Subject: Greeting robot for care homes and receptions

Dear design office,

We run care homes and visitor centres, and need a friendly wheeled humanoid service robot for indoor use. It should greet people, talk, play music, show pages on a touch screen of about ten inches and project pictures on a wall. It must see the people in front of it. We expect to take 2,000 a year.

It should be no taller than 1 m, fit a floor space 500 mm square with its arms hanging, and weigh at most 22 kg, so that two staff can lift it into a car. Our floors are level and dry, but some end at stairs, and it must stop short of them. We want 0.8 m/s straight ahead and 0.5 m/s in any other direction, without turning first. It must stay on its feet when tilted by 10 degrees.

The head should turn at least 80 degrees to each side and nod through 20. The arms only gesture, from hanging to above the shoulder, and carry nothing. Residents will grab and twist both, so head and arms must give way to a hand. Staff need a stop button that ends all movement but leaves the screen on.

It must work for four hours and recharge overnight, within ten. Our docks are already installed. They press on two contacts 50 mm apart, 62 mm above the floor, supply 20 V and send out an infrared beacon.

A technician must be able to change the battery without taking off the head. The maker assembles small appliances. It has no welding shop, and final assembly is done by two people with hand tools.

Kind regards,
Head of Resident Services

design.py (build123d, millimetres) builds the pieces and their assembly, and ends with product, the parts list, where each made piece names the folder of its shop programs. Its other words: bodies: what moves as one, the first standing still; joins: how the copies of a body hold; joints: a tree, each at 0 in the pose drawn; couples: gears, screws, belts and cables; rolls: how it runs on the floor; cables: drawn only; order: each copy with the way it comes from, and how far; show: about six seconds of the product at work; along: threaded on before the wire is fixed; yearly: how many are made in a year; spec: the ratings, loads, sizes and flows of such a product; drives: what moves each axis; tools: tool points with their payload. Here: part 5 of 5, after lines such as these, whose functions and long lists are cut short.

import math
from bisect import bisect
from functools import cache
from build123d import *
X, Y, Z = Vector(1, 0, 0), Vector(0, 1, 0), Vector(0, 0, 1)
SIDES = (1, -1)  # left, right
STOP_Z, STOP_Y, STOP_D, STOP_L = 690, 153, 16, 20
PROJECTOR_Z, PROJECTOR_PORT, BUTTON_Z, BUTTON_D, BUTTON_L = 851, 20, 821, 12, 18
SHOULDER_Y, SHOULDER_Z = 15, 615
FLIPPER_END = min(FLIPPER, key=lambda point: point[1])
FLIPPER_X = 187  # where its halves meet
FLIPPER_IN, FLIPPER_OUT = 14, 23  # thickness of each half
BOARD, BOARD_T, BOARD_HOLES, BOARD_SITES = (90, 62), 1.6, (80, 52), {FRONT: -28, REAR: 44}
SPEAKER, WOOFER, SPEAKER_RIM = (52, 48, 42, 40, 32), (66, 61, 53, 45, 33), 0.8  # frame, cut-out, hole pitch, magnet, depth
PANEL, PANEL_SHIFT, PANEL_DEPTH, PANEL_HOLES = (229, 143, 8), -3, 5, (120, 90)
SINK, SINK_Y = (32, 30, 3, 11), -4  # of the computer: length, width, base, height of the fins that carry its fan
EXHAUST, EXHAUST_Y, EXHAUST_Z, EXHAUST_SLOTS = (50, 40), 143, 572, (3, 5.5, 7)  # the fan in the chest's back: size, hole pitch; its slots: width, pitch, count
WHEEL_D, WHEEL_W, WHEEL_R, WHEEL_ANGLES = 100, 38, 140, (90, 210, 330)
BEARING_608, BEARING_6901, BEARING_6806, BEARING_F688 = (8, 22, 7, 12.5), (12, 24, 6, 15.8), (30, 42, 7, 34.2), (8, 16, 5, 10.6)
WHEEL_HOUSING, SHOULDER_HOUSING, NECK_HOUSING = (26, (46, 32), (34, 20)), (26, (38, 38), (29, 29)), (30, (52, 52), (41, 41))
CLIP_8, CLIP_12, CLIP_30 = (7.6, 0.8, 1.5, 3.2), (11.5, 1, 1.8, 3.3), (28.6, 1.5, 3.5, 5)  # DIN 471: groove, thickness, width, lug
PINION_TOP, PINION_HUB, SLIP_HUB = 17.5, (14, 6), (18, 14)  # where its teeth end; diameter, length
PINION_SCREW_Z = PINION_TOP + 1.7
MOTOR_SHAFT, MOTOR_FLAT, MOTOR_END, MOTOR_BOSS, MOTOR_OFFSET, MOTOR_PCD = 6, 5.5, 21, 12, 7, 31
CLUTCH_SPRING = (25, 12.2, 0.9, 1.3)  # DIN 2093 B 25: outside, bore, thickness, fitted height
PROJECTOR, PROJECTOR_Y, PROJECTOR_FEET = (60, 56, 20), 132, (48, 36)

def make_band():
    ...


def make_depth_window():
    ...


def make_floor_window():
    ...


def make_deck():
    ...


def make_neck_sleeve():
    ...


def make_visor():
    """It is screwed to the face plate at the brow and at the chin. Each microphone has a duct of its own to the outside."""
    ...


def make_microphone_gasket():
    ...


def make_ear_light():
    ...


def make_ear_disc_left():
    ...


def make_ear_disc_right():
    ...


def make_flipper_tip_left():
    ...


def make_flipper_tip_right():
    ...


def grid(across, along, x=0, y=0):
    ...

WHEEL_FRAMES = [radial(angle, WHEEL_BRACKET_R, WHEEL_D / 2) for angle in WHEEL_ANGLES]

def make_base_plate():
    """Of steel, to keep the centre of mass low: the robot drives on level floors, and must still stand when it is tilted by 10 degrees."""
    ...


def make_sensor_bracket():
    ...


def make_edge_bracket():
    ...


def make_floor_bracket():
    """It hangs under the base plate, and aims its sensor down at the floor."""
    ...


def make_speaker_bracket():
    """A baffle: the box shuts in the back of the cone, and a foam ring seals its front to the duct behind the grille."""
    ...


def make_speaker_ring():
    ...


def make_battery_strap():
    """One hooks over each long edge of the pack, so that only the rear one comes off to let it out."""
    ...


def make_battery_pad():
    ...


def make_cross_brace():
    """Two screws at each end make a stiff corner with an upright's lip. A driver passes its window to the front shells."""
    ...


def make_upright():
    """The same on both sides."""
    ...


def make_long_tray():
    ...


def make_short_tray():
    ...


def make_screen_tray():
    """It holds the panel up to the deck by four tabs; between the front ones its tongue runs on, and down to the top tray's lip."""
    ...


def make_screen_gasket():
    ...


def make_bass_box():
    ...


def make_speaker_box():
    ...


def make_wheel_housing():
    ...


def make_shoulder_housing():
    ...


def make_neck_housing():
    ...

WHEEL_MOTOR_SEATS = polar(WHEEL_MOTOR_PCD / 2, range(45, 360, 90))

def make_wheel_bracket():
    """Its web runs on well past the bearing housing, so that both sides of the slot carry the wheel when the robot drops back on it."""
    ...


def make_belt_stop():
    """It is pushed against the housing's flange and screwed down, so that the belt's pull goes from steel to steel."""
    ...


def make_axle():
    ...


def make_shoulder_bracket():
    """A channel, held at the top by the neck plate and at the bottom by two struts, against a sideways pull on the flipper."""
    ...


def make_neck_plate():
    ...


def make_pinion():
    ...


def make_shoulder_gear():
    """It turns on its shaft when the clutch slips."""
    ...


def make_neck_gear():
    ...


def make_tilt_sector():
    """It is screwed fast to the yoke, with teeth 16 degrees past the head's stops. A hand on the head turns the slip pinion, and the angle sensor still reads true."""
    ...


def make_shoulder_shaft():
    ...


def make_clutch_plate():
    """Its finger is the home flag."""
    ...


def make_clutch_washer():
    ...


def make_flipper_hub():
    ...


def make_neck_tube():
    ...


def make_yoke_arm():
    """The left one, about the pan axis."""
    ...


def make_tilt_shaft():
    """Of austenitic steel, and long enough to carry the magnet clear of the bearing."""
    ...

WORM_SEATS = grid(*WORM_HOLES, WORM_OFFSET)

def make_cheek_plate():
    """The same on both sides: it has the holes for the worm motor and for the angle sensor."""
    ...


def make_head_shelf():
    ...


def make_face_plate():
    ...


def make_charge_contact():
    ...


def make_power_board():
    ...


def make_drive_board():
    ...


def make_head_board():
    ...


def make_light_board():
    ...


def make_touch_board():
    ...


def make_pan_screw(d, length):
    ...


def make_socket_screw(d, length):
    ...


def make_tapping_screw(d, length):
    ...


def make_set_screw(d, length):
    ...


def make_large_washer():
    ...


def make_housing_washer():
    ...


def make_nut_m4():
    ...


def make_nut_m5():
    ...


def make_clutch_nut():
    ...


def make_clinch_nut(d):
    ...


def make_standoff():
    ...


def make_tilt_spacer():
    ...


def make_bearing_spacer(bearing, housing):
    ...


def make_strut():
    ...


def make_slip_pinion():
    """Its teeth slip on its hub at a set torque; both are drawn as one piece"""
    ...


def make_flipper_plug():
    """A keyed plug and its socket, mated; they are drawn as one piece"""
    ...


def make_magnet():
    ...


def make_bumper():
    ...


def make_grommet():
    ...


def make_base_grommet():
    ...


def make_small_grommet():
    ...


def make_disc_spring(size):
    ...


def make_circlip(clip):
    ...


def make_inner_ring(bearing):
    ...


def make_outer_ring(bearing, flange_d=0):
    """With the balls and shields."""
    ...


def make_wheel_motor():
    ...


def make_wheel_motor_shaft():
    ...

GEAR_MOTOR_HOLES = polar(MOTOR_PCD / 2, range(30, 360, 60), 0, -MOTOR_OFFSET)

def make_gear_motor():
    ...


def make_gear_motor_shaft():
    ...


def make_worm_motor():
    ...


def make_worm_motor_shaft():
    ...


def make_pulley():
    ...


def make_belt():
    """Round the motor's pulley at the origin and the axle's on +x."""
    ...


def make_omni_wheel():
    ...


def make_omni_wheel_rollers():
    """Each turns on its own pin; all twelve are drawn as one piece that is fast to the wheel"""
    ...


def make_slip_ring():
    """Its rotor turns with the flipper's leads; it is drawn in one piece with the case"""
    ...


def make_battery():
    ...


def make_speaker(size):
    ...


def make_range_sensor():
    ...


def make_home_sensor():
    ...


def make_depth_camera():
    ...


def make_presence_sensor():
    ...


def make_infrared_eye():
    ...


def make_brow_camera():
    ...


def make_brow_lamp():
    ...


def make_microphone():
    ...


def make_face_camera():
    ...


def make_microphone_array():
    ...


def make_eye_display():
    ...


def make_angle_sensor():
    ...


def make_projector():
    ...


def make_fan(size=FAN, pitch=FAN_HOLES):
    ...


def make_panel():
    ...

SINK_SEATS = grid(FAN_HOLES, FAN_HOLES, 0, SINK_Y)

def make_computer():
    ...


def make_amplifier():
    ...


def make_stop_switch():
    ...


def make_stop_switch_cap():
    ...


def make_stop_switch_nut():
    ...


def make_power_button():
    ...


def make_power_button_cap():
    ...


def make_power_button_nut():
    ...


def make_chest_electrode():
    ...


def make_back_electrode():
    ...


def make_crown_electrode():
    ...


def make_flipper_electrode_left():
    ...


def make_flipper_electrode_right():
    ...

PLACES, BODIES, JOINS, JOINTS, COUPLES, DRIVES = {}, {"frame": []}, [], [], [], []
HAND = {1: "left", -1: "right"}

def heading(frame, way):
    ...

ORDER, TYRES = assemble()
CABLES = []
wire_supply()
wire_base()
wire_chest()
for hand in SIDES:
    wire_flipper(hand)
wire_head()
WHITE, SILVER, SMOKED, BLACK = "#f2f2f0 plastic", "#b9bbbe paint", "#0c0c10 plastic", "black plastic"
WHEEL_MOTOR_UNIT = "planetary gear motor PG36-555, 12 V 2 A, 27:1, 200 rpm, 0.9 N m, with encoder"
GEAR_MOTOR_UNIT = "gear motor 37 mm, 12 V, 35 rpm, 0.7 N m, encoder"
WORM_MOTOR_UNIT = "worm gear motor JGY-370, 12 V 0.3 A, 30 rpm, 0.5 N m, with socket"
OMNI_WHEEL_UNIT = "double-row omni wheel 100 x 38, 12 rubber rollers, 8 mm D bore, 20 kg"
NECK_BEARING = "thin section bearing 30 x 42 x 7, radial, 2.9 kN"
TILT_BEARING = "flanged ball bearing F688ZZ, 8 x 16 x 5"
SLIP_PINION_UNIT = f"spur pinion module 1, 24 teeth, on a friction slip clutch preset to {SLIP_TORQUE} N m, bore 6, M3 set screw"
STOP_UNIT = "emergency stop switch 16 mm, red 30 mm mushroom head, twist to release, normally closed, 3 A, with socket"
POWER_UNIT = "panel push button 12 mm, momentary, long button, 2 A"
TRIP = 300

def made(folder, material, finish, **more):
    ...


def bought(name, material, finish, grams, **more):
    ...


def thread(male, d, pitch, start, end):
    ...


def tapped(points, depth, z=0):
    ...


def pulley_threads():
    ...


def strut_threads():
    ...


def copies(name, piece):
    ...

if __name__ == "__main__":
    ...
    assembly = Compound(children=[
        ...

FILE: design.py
        *copies("Flipper tip left", make_flipper_tip_left()),  # Flipper tip left
        *copies("Flipper tip right", make_flipper_tip_right()),  # Flipper tip right
        *copies("Deck", make_deck()),  # Deck
        *copies("Visor", make_visor()),  # Visor
        *copies("Depth window", make_depth_window()),  # Depth window
        *copies("Floor window", make_floor_window()),  # Floor window
        *copies("Ear disc left", make_ear_disc_left()),  # Ear disc left
        *copies("Ear disc right", make_ear_disc_right()),  # Ear disc right
        *copies("Band", make_band()),  # Band
        *copies("Ear light", make_ear_light()),  # Ear light
        *copies("Neck sleeve", make_neck_sleeve()),  # Neck sleeve
        *copies("Bass box", make_bass_box()),  # Bass box
        *copies("Speaker box", make_speaker_box()),  # Speaker box
        *copies("Wheel housing", make_wheel_housing()),  # Wheel housing
        *copies("Shoulder housing", make_shoulder_housing()),  # Shoulder housing
        *copies("Neck housing", make_neck_housing()),  # Neck housing
        *copies("Shoulder gear", make_shoulder_gear()),  # Shoulder gear
        *copies("Neck gear", make_neck_gear()),  # Neck gear
        *copies("Tilt sector", make_tilt_sector()),  # Tilt sector
        *copies("Base plate", make_base_plate()),  # Base plate
        *copies("Wheel bracket", make_wheel_bracket()),  # Wheel bracket
        *copies("Belt stop", make_belt_stop()),  # Belt stop
        *copies("Upright", make_upright()),  # Upright
        *copies("Cross brace", make_cross_brace()),  # Cross brace
        *copies("Long tray", make_long_tray()),  # Long tray
        *copies("Short tray", make_short_tray()),  # Short tray
        *copies("Screen tray", make_screen_tray()),  # Screen tray
        *copies("Neck plate", make_neck_plate()),  # Neck plate
        *copies("Battery strap", make_battery_strap()),  # Battery strap
        *copies("Sensor bracket", make_sensor_bracket()),  # Sensor bracket
        *copies("Edge bracket", make_edge_bracket()),  # Edge bracket
        *copies("Floor bracket", make_floor_bracket()),  # Floor bracket
        *copies("Speaker bracket", make_speaker_bracket()),  # Speaker bracket
        *copies("Shoulder bracket", make_shoulder_bracket()),  # Shoulder bracket
        *copies("Clutch plate", make_clutch_plate()),  # Clutch plate
        *copies("Clutch washer", make_clutch_washer()),  # Clutch washer
        *copies("Yoke arm", make_yoke_arm()),  # Yoke arm
        *copies("Cheek plate", make_cheek_plate()),  # Cheek plate
        *copies("Head shelf", make_head_shelf()),  # Head shelf
        *copies("Face plate", make_face_plate()),  # Face plate
        *copies("Axle", make_axle()),  # Axle
        *copies("Shoulder shaft", make_shoulder_shaft()),  # Shoulder shaft
        *copies("Tilt shaft", make_tilt_shaft()),  # Tilt shaft
        *copies("Pinion", make_pinion()),  # Pinion
        *copies("Neck tube", make_neck_tube()),  # Neck tube
        *copies("Flipper hub", make_flipper_hub()),  # Flipper hub
        *copies("Charge contact", make_charge_contact()),  # Charge contact
        *copies("Battery pad", make_battery_pad()),  # Battery pad
        *copies("Screen gasket", make_screen_gasket()),  # Screen gasket
        *copies("Speaker ring", make_speaker_ring()),  # Speaker ring
        *copies("Microphone gasket", make_microphone_gasket()),  # Microphone gasket
        *copies("Power board", make_power_board()),  # Power board
        *copies("Drive board", make_drive_board()),  # Drive board
        *copies("Head board", make_head_board()),  # Head board
        *copies("Light board", make_light_board()),  # Light board
        *copies("Touch board", make_touch_board()),  # Touch board
        *copies("Screw M2.5x5", make_pan_screw(2.5, 5)),  # Screw M2.5x5
        *copies("Screw M3x5", make_pan_screw(3, 5)),  # Screw M3x5
        *copies("Screw M3x6", make_pan_screw(3, 6)),  # Screw M3x6
        *copies("Screw M3x8", make_pan_screw(3, 8)),  # Screw M3x8
        *copies("Screw M3x10", make_pan_screw(3, 10)),  # Screw M3x10
        *copies("Screw M3x14", make_pan_screw(3, 14)),  # Screw M3x14
        *copies("Screw M4x6", make_socket_screw(4, 6)),  # Screw M4x6
        *copies("Screw M4x8", make_socket_screw(4, 8)),  # Screw M4x8
        *copies("Screw M4x10", make_socket_screw(4, 10)),  # Screw M4x10
        *copies("Screw M5x8", make_socket_screw(5, 8)),  # Screw M5x8

        *copies("Set screw M3x4", make_set_screw(3, 4)),  # Set screw M3x4
        *copies("Set screw M4x6", make_set_screw(4, 6)),  # Set screw M4x6
        *copies("Clinch nut M2.5", make_clinch_nut(2.5)),  # Clinch nut M2.5
        *copies("Clinch nut M3", make_clinch_nut(3)),  # Clinch nut M3
        *copies("Clinch nut M4", make_clinch_nut(4)),  # Clinch nut M4
        *copies("Tapping screw 2.9x9.5", make_tapping_screw(2.9, 9.5)),  # Tapping screw 2.9x9.5
        *copies("Tapping screw 2.9x16", make_tapping_screw(2.9, 16)),  # Tapping screw 2.9x16
        *copies("Tapping screw 3.5x13", make_tapping_screw(3.5, 13)),  # Tapping screw 3.5x13
        *copies("Nut M4", make_nut_m4()),  # Nut M4
        *copies("Nut M5", make_nut_m5()),  # Nut M5
        *copies("Clutch nut", make_clutch_nut()),  # Clutch nut
        *copies("Standoff", make_standoff()),  # Standoff
        *copies("Magnet", make_magnet()),  # Magnet
        *copies("Bumper", make_bumper()),  # Bumper
        *copies("Wheel bearing outer ring", make_outer_ring(BEARING_608)),  # Wheel bearing outer ring
        *copies("Wheel bearing inner ring", make_inner_ring(BEARING_608)),  # Wheel bearing inner ring
        *copies("Shoulder bearing outer ring", make_outer_ring(BEARING_6901)),  # Shoulder bearing outer ring
        *copies("Shoulder bearing inner ring", make_inner_ring(BEARING_6901)),  # Shoulder bearing inner ring
        *copies("Neck bearing outer ring", make_outer_ring(BEARING_6806)),  # Neck bearing outer ring
        *copies("Neck bearing inner ring", make_inner_ring(BEARING_6806)),  # Neck bearing inner ring
        *copies("Tilt bearing outer ring", make_outer_ring(BEARING_F688, 18)),  # Tilt bearing outer ring
        *copies("Tilt bearing inner ring", make_inner_ring(BEARING_F688)),  # Tilt bearing inner ring
        *copies("Wheel circlip", make_circlip(CLIP_8)),  # Wheel circlip
        *copies("Shoulder circlip", make_circlip(CLIP_12)),  # Shoulder circlip
        *copies("Neck circlip", make_circlip(CLIP_30)),  # Neck circlip
        *copies("Large washer", make_large_washer()),  # Large washer
        *copies("Housing washer", make_housing_washer()),  # Housing washer
        *copies("Clutch spring", make_disc_spring(CLUTCH_SPRING)),  # Clutch spring
        *copies("Tilt spacer", make_tilt_spacer()),  # Tilt spacer
        *copies("Wheel bearing spacer", make_bearing_spacer(BEARING_608, WHEEL_HOUSING)),  # Wheel bearing spacer
        *copies("Shoulder bearing spacer", make_bearing_spacer(BEARING_6901, SHOULDER_HOUSING)),  # Shoulder bearing spacer
        *copies("Neck bearing spacer", make_bearing_spacer(BEARING_6806, NECK_HOUSING)),  # Neck bearing spacer
        *copies("Strut", make_strut()),  # Strut
        *copies("Base grommet", make_base_grommet()),  # Base grommet
        *copies("Small grommet", make_small_grommet()),  # Small grommet
        *copies("Grommet", make_grommet()),  # Grommet
        *copies("Wheel motor", make_wheel_motor()),  # Wheel motor
        *copies("Wheel motor shaft", make_wheel_motor_shaft()),  # Wheel motor shaft
        *copies("Gear motor", make_gear_motor()),  # Gear motor
        *copies("Gear motor shaft", make_gear_motor_shaft()),  # Gear motor shaft
        *copies("Worm motor", make_worm_motor()),  # Worm motor
        *copies("Worm motor shaft", make_worm_motor_shaft()),  # Worm motor shaft
        *copies("Slip pinion", make_slip_pinion()),  # Slip pinion
        *copies("Pulley", make_pulley()),  # Pulley
        *copies("Belt", make_belt()),  # Belt
        *copies("Omni wheel", make_omni_wheel()),  # Omni wheel
        *copies("Omni wheel rollers", make_omni_wheel_rollers()),  # Omni wheel rollers
        *copies("Slip ring", make_slip_ring()),  # Slip ring
        *copies("Flipper plug", make_flipper_plug()),  # Flipper plug
        *copies("Battery", make_battery()),  # Battery
        *copies("Speaker", make_speaker(SPEAKER)),  # Speaker
        *copies("Woofer", make_speaker(WOOFER)),  # Woofer
        *copies("Amplifier", make_amplifier()),  # Amplifier
        *copies("Computer", make_computer()),  # Computer
        *copies("Panel", make_panel()),  # Panel
        *copies("Depth camera", make_depth_camera()),  # Depth camera
        *copies("Range sensor", make_range_sensor()),  # Range sensor
        *copies("Presence sensor", make_presence_sensor()),  # Presence sensor
        *copies("Infrared eye", make_infrared_eye()),  # Infrared eye
        *copies("Dock receiver", make_infrared_eye()),  # Dock receiver
        *copies("Home sensor", make_home_sensor()),  # Home sensor
        *copies("Angle sensor", make_angle_sensor()),  # Angle sensor
        *copies("Face camera", make_face_camera()),  # Face camera
        *copies("Brow camera", make_brow_camera()),  # Brow camera
        *copies("Brow lamp", make_brow_lamp()),  # Brow lamp
        *copies("Eye display", make_eye_display()),  # Eye display
        *copies("Microphone", make_microphone()),  # Microphone
        *copies("Microphone array", make_microphone_array()),  # Microphone array
        *copies("Projector", make_projector()),  # Projector
        *copies("Fan", make_fan()),  # Fan
        *copies("Exhaust fan", make_fan(*EXHAUST)),  # Exhaust fan
        *copies("Stop switch", make_stop_switch()),  # Stop switch
        *copies("Stop switch cap", make_stop_switch_cap()),  # Stop switch cap
        *copies("Stop switch nut", make_stop_switch_nut()),  # Stop switch nut
        *copies("Power button", make_power_button()),  # Power button
        *copies("Power button cap", make_power_button_cap()),  # Power button cap
        *copies("Power button nut", make_power_button_nut()),  # Power button nut
        *copies("Chest electrode", make_chest_electrode()),  # Chest electrode
        *copies("Back electrode", make_back_electrode()),  # Back electrode
        *copies("Crown electrode", make_crown_electrode()),  # Crown electrode
        *copies("Flipper electrode left", make_flipper_electrode_left()),  # Flipper electrode left
        *copies("Flipper electrode right", make_flipper_electrode_right()),  # Flipper electrode right
    ])

product = {
    "name": "Wheeled humanoid service robot",
    "yearly": 2000,
    "pieces": {
        "Skirt front": made("skirt_front", "ABS", WHITE),
        "Skirt rear": made("skirt_rear", "ABS", WHITE),
        "Chest front": made("chest_front", "ABS", WHITE),
        "Chest rear": made("chest_rear", "ABS", WHITE),
        "Head left": made("head_left", "ABS", WHITE),
        "Head right": made("head_right", "ABS", WHITE),
        "Flipper cover left": made("flipper_cover_left", "ABS", WHITE),
        "Flipper cover right": made("flipper_cover_right", "ABS", WHITE),
        "Contact carrier": made("contact_carrier", "ABS", WHITE),
        "Bowl": made("bowl", "ABS", SILVER),
        "Collar": made("collar", "ABS", SILVER),
        "Flipper body left": made("flipper_body_left", "ABS", SILVER),
        "Flipper body right": made("flipper_body_right", "ABS", SILVER),
        "Flipper tip left": made("flipper_tip_left", "ABS", SILVER),
        "Flipper tip right": made("flipper_tip_right", "ABS", SILVER),
        "Deck": made("deck", "PC-ABS", SILVER),
        "Visor": made("visor", "PC", SMOKED),
        "Depth window": made("depth_window", "PC", SMOKED),
        "Floor window": made("floor_window", "PC", SMOKED),
        "Ear disc left": made("ear_disc_left", "PC", SMOKED),
        "Ear disc right": made("ear_disc_right", "PC", SMOKED),
        "Band": made("band", "PC", SMOKED, flexible=True),
        "Ear light": made("ear_light", "PC", "#dfe0ee plastic"),
        "Neck sleeve": made("neck_sleeve", "ABS", BLACK),
        "Bass box": made("bass_box", "ABS", BLACK),
        "Speaker box": made("speaker_box", "ABS", BLACK),
        "Wheel housing": made("wheel_housing", "PBT-GF30", BLACK),
        "Shoulder housing": made("shoulder_housing", "PBT-GF30", BLACK),
        "Neck housing": made("neck_housing", "PBT-GF30", BLACK),
        "Shoulder gear": made("shoulder_gear", "acetal (POM)", "#f0ead8 plastic"),
        "Neck gear": made("neck_gear", "acetal (POM)", "#f0ead8 plastic"),
        "Tilt sector": made("tilt_sector", "acetal (POM)", "#f0ead8 plastic"),
        "Base plate": made("base_plate", "mild steel S235", "zinc steel"),
        "Wheel bracket": made("wheel_bracket", "structural steel S355", "zinc steel"),
        "Belt stop": made("belt_stop", "steel DC01", "zinc steel"),
        "Upright": made("upright", "steel DC01", "zinc steel"),
        "Cross brace": made("cross_brace", "steel DC01", "zinc steel"),
        "Long tray": made("long_tray", "steel DC01", "zinc steel"),
        "Short tray": made("short_tray", "steel DC01", "zinc steel"),
        "Screen tray": made("screen_tray", "aluminium 5052-H32", "aluminium"),
        "Neck plate": made("neck_plate", "steel DC01", "zinc steel"),
        "Battery strap": made("battery_strap", "steel DC01", "zinc steel"),
        "Sensor bracket": made("sensor_bracket", "steel DC01", "zinc steel"),
        "Edge bracket": made("edge_bracket", "steel DC01", "zinc steel"),
        "Floor bracket": made("floor_bracket", "steel DC01", "zinc steel"),
        "Speaker bracket": made("speaker_bracket", "steel DC01", "zinc steel"),
        "Shoulder bracket": made("shoulder_bracket", "structural steel S355", "zinc steel"),
        "Clutch plate": made("clutch_plate", "steel DC01", "zinc steel"),
        "Clutch washer": made("clutch_washer", "steel DC01", "zinc steel"),
        "Yoke arm": made("yoke_arm", "steel DC01", "zinc steel"),
        "Cheek plate": made("cheek_plate", "aluminium 5052-H32", "aluminium"),
        "Head shelf": made("head_shelf", "aluminium 5052-H32", "aluminium"),
        "Face plate": made("face_plate", "aluminium 5052-H32", "aluminium"),
        "Axle": made("axle", "free-cutting steel 11SMnPb30", "blackened steel"),
        "Shoulder shaft": made("shoulder_shaft", "free-cutting steel 11SMnPb30", "blackened steel"),
        "Tilt shaft": made("tilt_shaft", "stainless steel 303", "stainless steel"),
        "Pinion": made("pinion", "free-cutting steel 11SMnPb30", "blackened steel"),
        "Neck tube": made("neck_tube", "aluminium 6061-T6", "aluminium"),
        "Flipper hub": made("flipper_hub", "aluminium 6061-T6", "aluminium"),
        "Charge contact": made("charge_contact", "brass C360", "nickel"),
        "Battery pad": made("battery_pad", "foam", "black foam"),
        "Screen gasket": made("screen_gasket", "foam", "black foam"),
        "Speaker ring": made("speaker_ring", "foam", "black foam"),
        "Microphone gasket": made("microphone_gasket", "foam", "black foam"),
        "Power board": made("power_board", "FR4", "green plastic"),
        "Drive board": made("drive_board", "FR4", "green plastic"),
        "Head board": made("head_board", "FR4", "green plastic"),
        "Light board": made("light_board", "FR4", "green plastic"),
        "Touch board": made("touch_board", "FR4", "green plastic"),
        "Screw M2.5x5": {"bought": "ISO7045 M2.5x5"},
        "Screw M3x5": {"bought": "ISO7045 M3x5"},
        "Screw M3x6": {"bought": "ISO7045 M3x6"},
        "Screw M3x8": {"bought": "ISO7045 M3x8"},
        "Screw M3x10": {"bought": "ISO7045 M3x10"},
        "Screw M3x14": {"bought": "ISO7045 M3x14"},
        "Screw M4x6": {"bought": "ISO4762 M4x6"},
        "Screw M4x8": {"bought": "ISO4762 M4x8"},
        "Screw M4x10": {"bought": "ISO4762 M4x10"},
        "Screw M5x8": {"bought": "ISO4762 M5x8"},
        "Set screw M3x4": {"bought": "ISO4026 M3x4"},
        "Set screw M4x6": {"bought": "ISO4026 M4x6"},
        "Clinch nut M2.5": {"bought": "CLINCH M2.5"},
        "Clinch nut M3": {"bought": "CLINCH M3"},
        "Clinch nut M4": {"bought": "CLINCH M4"},
        "Tapping screw 2.9x9.5": {"bought": "TAPPING 2.9x9.5"},
        "Tapping screw 2.9x16": {"bought": "TAPPING 2.9x16"},
        "Tapping screw 3.5x13": {"bought": "TAPPING 3.5x13"},
        "Nut M4": {"bought": "ISO4032 M4"},
        "Nut M5": {"bought": "ISO4032 M5"},
        "Clutch nut": {"bought": "ISO4035 M12x1"},
        "Standoff": {"bought": "STANDOFF M3x8"},
        "Magnet": bought("neodymium disc magnet 5 x 2, N35, diametrally magnetised", "sintered NdFeB", "nickel", 0.3),
        "Bumper": {"bought": "FOOT 10x3"},
        "Wheel bearing outer ring": {"bought": "BEARING 608"},
        "Wheel bearing inner ring": {"bought": "BEARING 608"},
        "Shoulder bearing outer ring": {"bought": "BEARING 6901"},
        "Shoulder bearing inner ring": {"bought": "BEARING 6901"},
        "Neck bearing outer ring": bought(NECK_BEARING, "bearing steel", "ground steel", 14.8),
        "Neck bearing inner ring": bought(NECK_BEARING, "bearing steel", "ground steel", 10.2),
        "Tilt bearing outer ring": bought(TILT_BEARING, "bearing steel", "ground steel", 3),
        "Tilt bearing inner ring": bought(TILT_BEARING, "bearing steel", "ground steel", 1.4),
        "Wheel circlip": bought("shaft circlip DIN 471 8 x 0.8, groove 7.6 x 0.9", "spring steel", "blackened steel", 0.24, flexible=True),
        "Shoulder circlip": bought("shaft circlip DIN 471 12 x 1, groove 11.5 x 1.1", "spring steel", "blackened steel", 0.5),
        "Neck circlip": bought("shaft circlip DIN 471 30 x 1.5, groove 28.6 x 1.6", "spring steel", "blackened steel", 3.2),
        "Large washer": bought("large or penny washer ISO7093 M4, 12 x 1, zinc steel", "mild steel", "zinc steel", 0.8),
        "Housing washer": bought("large or penny washer ISO7093 M3, 9 x 0.8, zinc steel", "mild steel", "zinc steel", 0.35),
        "Clutch spring": bought("disc spring DIN 2093 B 25, 1.6 high when free, fitted at 1.3 with 570 N", "spring steel", "blackened steel", 2.6),
        "Tilt spacer": bought("aluminium spacer 8.2 x 11 x 10", "aluminium", "aluminium", 1.1),
        "Wheel bearing spacer": bought("aluminium spacer 8.2 x 12 x 14", "aluminium", "aluminium", 2.3),
        "Shoulder bearing spacer": bought("aluminium spacer 12.2 x 15 x 16", "aluminium", "aluminium", 2.6),
        "Neck bearing spacer": bought("aluminium spacer 30.2 x 34 x 18", "aluminium", "aluminium", 9.3),
        "Strut": bought("hexagon spacer M4 x 40, female at both ends, zinc steel", "mild steel", "zinc steel", 11.4, threads=strut_threads()),
        "Base grommet": bought("rubber grommet for a 22 mm hole, 22 x 18, 4 mm panel", "rubber", "black rubber", 1.6, flexible=True),
        "Small grommet": bought("rubber grommet for a 12 mm hole, 12 x 8, 2 mm panel", "rubber", "black rubber", 0.9, flexible=True),
        "Grommet": bought("split rubber grommet for a 20 mm hole, 20 x 15, 1.5 mm panel", "rubber", "black rubber", 1.9, flexible=True),
        "Wheel motor": bought(WHEEL_MOTOR_UNIT, "steel and zinc", "zinc steel", 379, threads=tapped(WHEEL_MOTOR_SEATS, -7)),
        "Wheel motor shaft": bought(WHEEL_MOTOR_UNIT, "steel C45", "steel", 11),
        "Gear motor": bought(GEAR_MOTOR_UNIT, "steel", "zinc steel", 175, threads=tapped(GEAR_MOTOR_HOLES, -3)),
        "Gear motor shaft": bought(GEAR_MOTOR_UNIT, "steel", "steel", 7),
        "Worm motor": bought(WORM_MOTOR_UNIT, "zinc alloy", "zinc alloy", 147, threads=tapped(WORM_SEATS, -5)),
        "Worm motor shaft": bought(WORM_MOTOR_UNIT, "steel", "steel", 8.6),
        "Slip pinion": bought(SLIP_PINION_UNIT, "steel", "blackened steel", 45, threads=[thread(False, 3, 0.5, *((0, d / 2, PINION_SCREW_Z) for d in (MOTOR_SHAFT, SLIP_HUB[0])))]),
        "Pulley": bought("timing pulley 20-5M-9, bore 8, tapped for two M4 set screws", "aluminium 6061", "aluminium", 28, threads=pulley_threads()),
        "Belt": bought("timing belt round-tooth 5 mm, 9 wide, endless, 250 long, 50 teeth", "rubber", "black rubber", 8.5, flexible=True),
        "Omni wheel": bought(OMNI_WHEEL_UNIT, "nylon", BLACK, 170),
        "Omni wheel rollers": bought(OMNI_WHEEL_UNIT, "rubber", "dark grey rubber", 120),
        "Slip ring": bought("capsule slip ring 12.5 mm with flange, 6 ways, 2 A", "ABS", BLACK, 6),
        "Flipper plug": bought("keyed in-line micro connector pair 5 mm, 6 ways, 1 A", "PBT", BLACK, 0.6),
        "Battery": bought("lithium-ion battery pack 14.8 V 24 Ah, 4S8P, 30 A, with protection board and two 10k thermistors", "lithium cells in PVC", "blue plastic", 1880),
        "Speaker": bought("loudspeaker 52 mm with socket, 4 ohm 5 W", "steel and ferrite", BLACK, 106),
        "Woofer": bought("bass loudspeaker 66 mm with socket, 4 ohm 5 W", "steel and ferrite", BLACK, 138),
        "Amplifier": bought("class D audio amplifier module 2.1, 12 V, 3 x 5 W", "FR4", "blue plastic", 55),
        "Computer": bought("single-board tablet computer 5 V 10 W with heat sink tapped for a 30 mm fan, two fan outputs, wireless LAN, mesh radio, gyroscope and compass", "FR4", "green plastic", 95, threads=tapped(SINK_SEATS, -7, BOARD_T + SINK[3])),
        "Panel": bought("10.1 inch capacitive touch screen module, 12 V 4 W", "glass", "#2c3238 plastic", 420, threads=tapped(grid(*PANEL_HOLES), 4.5)),
        "Depth camera": bought("USB depth camera module, 5 V 2 W", "aluminium", BLACK, 60),
        "Range sensor": bought("infrared time-of-flight range sensor module, 1 m, 50 readings a second, analogue output, 5 V", "ABS", BLACK, 3),
        "Presence sensor": bought("passive infrared presence sensor module with black lens, 5 V", "HDPE", BLACK, 7),
        "Infrared eye": bought("infrared proximity sensor, 7 mm barrel, 5 V", "ABS", BLACK, 1),
        "Dock receiver": bought("infrared beacon receiver 38 kHz, 7 mm barrel, 5 V", "ABS", BLACK, 1),
        "Home sensor": bought("reflective optical sensor, 5 V", "PBT", BLACK, 1),
        "Angle sensor": bought("magnetic angle sensor 12 bit, 5 V", "PBT", BLACK, 4),
        "Face camera": bought("USB camera module 1 megapixel, 5 V", "ABS", BLACK, 5),
        "Brow camera": bought("USB camera module 8 megapixel, 12 mm barrel, 5 V", "aluminium", BLACK, 4),
        "Brow lamp": bought("white LED lamp module, 12 mm barrel, 5 V 0.5 W", "aluminium", "dark grey plastic", 3),
        "Eye display": bought("round colour display module 1.28 inch, 5 V", "glass", BLACK, 8),
        "Microphone": bought("electret microphone 6 mm with screened lead", "aluminium", BLACK, 0.25),
        "Microphone array": bought("USB array of four microphones, 5 V", "FR4", BLACK, 6),
        "Projector": bought("pico projector module 720p, 12 V 6 W, with heat sink", "aluminium", "dark grey plastic", 130, threads=tapped(grid(*PROJECTOR_FEET), 6)),
        "Fan": bought("fan 3010, 5 V 0.7 W", "PBT", BLACK, 9),
        "Exhaust fan": bought("fan 5010, 5 V 0.8 W, 17 m3 an hour", "PBT", BLACK, 18),
        "Stop switch": bought(STOP_UNIT, "stainless steel 304", "stainless steel", 13.7, threads=[thread(True, STOP_D, 1, (0, 0, 0), (0, 0, -12))]),
        "Stop switch cap": bought(STOP_UNIT, "PC", "red plastic", 7),
        "Stop switch nut": bought(STOP_UNIT, "nickel brass", "nickel", 2.4, threads=[thread(False, STOP_D, 1, (0, 0, 0), (0, 0, 3))]),
        "Power button": bought(POWER_UNIT, "stainless steel 304", "stainless steel", 5, threads=[thread(True, BUTTON_D, 0.75, (0, 0, 0), (0, 0, -12))]),
        "Power button cap": bought(POWER_UNIT, "stainless steel 304", "stainless steel", 2),
        "Power button nut": bought(POWER_UNIT, "nickel brass", "nickel", 1.1, threads=[thread(False, BUTTON_D, 0.75, (0, 0, 0), (0, 0, 3))]),
        "Chest electrode": bought("self-adhesive copper foil touch electrode 100 x 16", "copper", "copper", 1, flexible=True),
        "Back electrode": bought("self-adhesive copper foil touch electrode 100 x 50", "copper", "copper", 3, flexible=True),
        "Crown electrode": bought("self-adhesive copper foil touch electrode 60 x 50", "copper", "copper", 2, flexible=True),
        "Flipper electrode left": bought("self-adhesive copper foil touch electrode 50 x 40", "copper", "copper", 1, flexible=True),
        "Flipper electrode right": bought("self-adhesive copper foil touch electrode 50 x 40", "copper", "copper", 1, flexible=True),
    },
    "bodies": BODIES,
    "joins": JOINS,
    "joints": JOINTS,
    "couples": COUPLES,
    "drives": DRIVES,
    "rolls": {"along": heading(WHEEL_FRAMES[1], X), "wheels": [["right wheel", TYRES["right wheel"]]]},  # all three drive: the other two turn half as fast, and their rollers take the rest
    "tools": [{"on": f"Flipper tip {HAND[side]}-1", "at": [side * FLIPPER_X, SHOULDER_Y + FLIPPER_END[0], SHOULDER_Z + FLIPPER_END[1]], "payload_kg": 0} for side in SIDES],
    # Rails: the pack gives 14.8 V through a 30 A fuse and a shunt to the power board, whose controller reports its charge, its temperature, the dock and the stop switch.
    #   The dock's 20 V reach a charger chip through a 5 A fuse and a diode. It gives 3 A up to 16.8 V, at 0 to 45 C by a thermistor of its own, with the robot on or off.
    #   Switched off, the pack feeds nothing but 65 microamperes of standby.
    #   Motor rail, 14.8 V, 24 A at most: through a 30 A relay, then fuses of 20 A (wheels), 7.5 A (shoulders and pan) and 2 A (tilt). The drivers pulse it down to 12 V.
    #   12 V 4 A: amplifier, screen, head and projector (2 A fuse), the drive boards' logic (1 A), the stop loop (0.25 A). 5 V 4 A: computer, its two fans, cameras and microphone array.
    # Wheel motors (2 A, 5.5 A peak) and their encoders: the three bridges of drive board 1, by six-core cables through the base plate.
    # Shoulder and pan motors (0.5 A, 2 A peak) and their encoders: the bridges of drive board 2, by six-core cables through the top tray.
    # Tilt motor (0.3 A, 1.3 A peak), angle sensor, the head's fan, lamp, eyes, ears, crown foil and power button: the head board, fed through the neck.
    # Range sensors: inputs of drive board 1. Home and presence sensors, belly eye, touch boards and, through slip rings and hollow shafts, the flippers: drive board 2.
    #   Each foil of body and flippers has a touch chip beside it, on a touch board or the light board; only logic levels run in the harness.
    # It is for level floors: 0.8 m/s ahead, 0.5 m/s in any other direction, ramped at 1 m/s2. At a stair's edge it brakes at 1.3 m/s2 after 50 ms:
    #   that takes 290 of the 350 that it sees ahead, and 120 of the 225 that it sees to the sides and behind.
    #   The bridges coast when their controller resets. Stopped, flat or off, the relay lays the motors on a resistor, which brakes at about 1.3 m/s2 from full speed;
    #   there is no holding brake, but the worm holds the head. Releasing the stop starts nothing: a press of the power button arms the relay again.
    "cables": CABLES,  # each bundle is tied beside its grommets, and each lead of a shell has a plug; neither is drawn
    # Screws that clamp metal, and set screws, get medium threadlocker. Those through plastic have a dry nylon patch and no liquid; in the shells they get 0.2 N m.
    # Service: the rear shells unscrew and pull off their snaps; then the boards and fuses lie open, and with the rear strap off and its two leads unplugged the battery lifts out over the rear wheel.
    #   The screen comes off with the deck.
    #   With the bowl off, each wheel unit drops on three screws. A flipper pulls off its shaft with its plug, and a pinion comes off by its set screw.
    "order": ORDER,
    "show": [
        {"move": {"roll": TRIP, **dict.fromkeys(("rear wheel", "left wheel"), round(math.degrees(TRIP / WHEEL_D)))}, "seconds": 1.2},
        {"move": {"pan": 45, "tilt": -13, "left shoulder": 150}, "seconds": 1.7},
        {"light": True, "seconds": 0.4},
        {"move": {"pan": -50, "tilt": 10, "left shoulder": 20, "right shoulder": 150}, "seconds": 1.7},
        {"move": {"pan": 0, "tilt": 0, "left shoulder": 0, "right shoulder": 0}, "seconds": 1.7},
    ],
    "spec": {"size": [2 * (FLIPPER_X + FLIPPER_OUT), None, 927], "grams": 19000, "volts": 14.8, "watts": 70, "run_hours": 4},
}
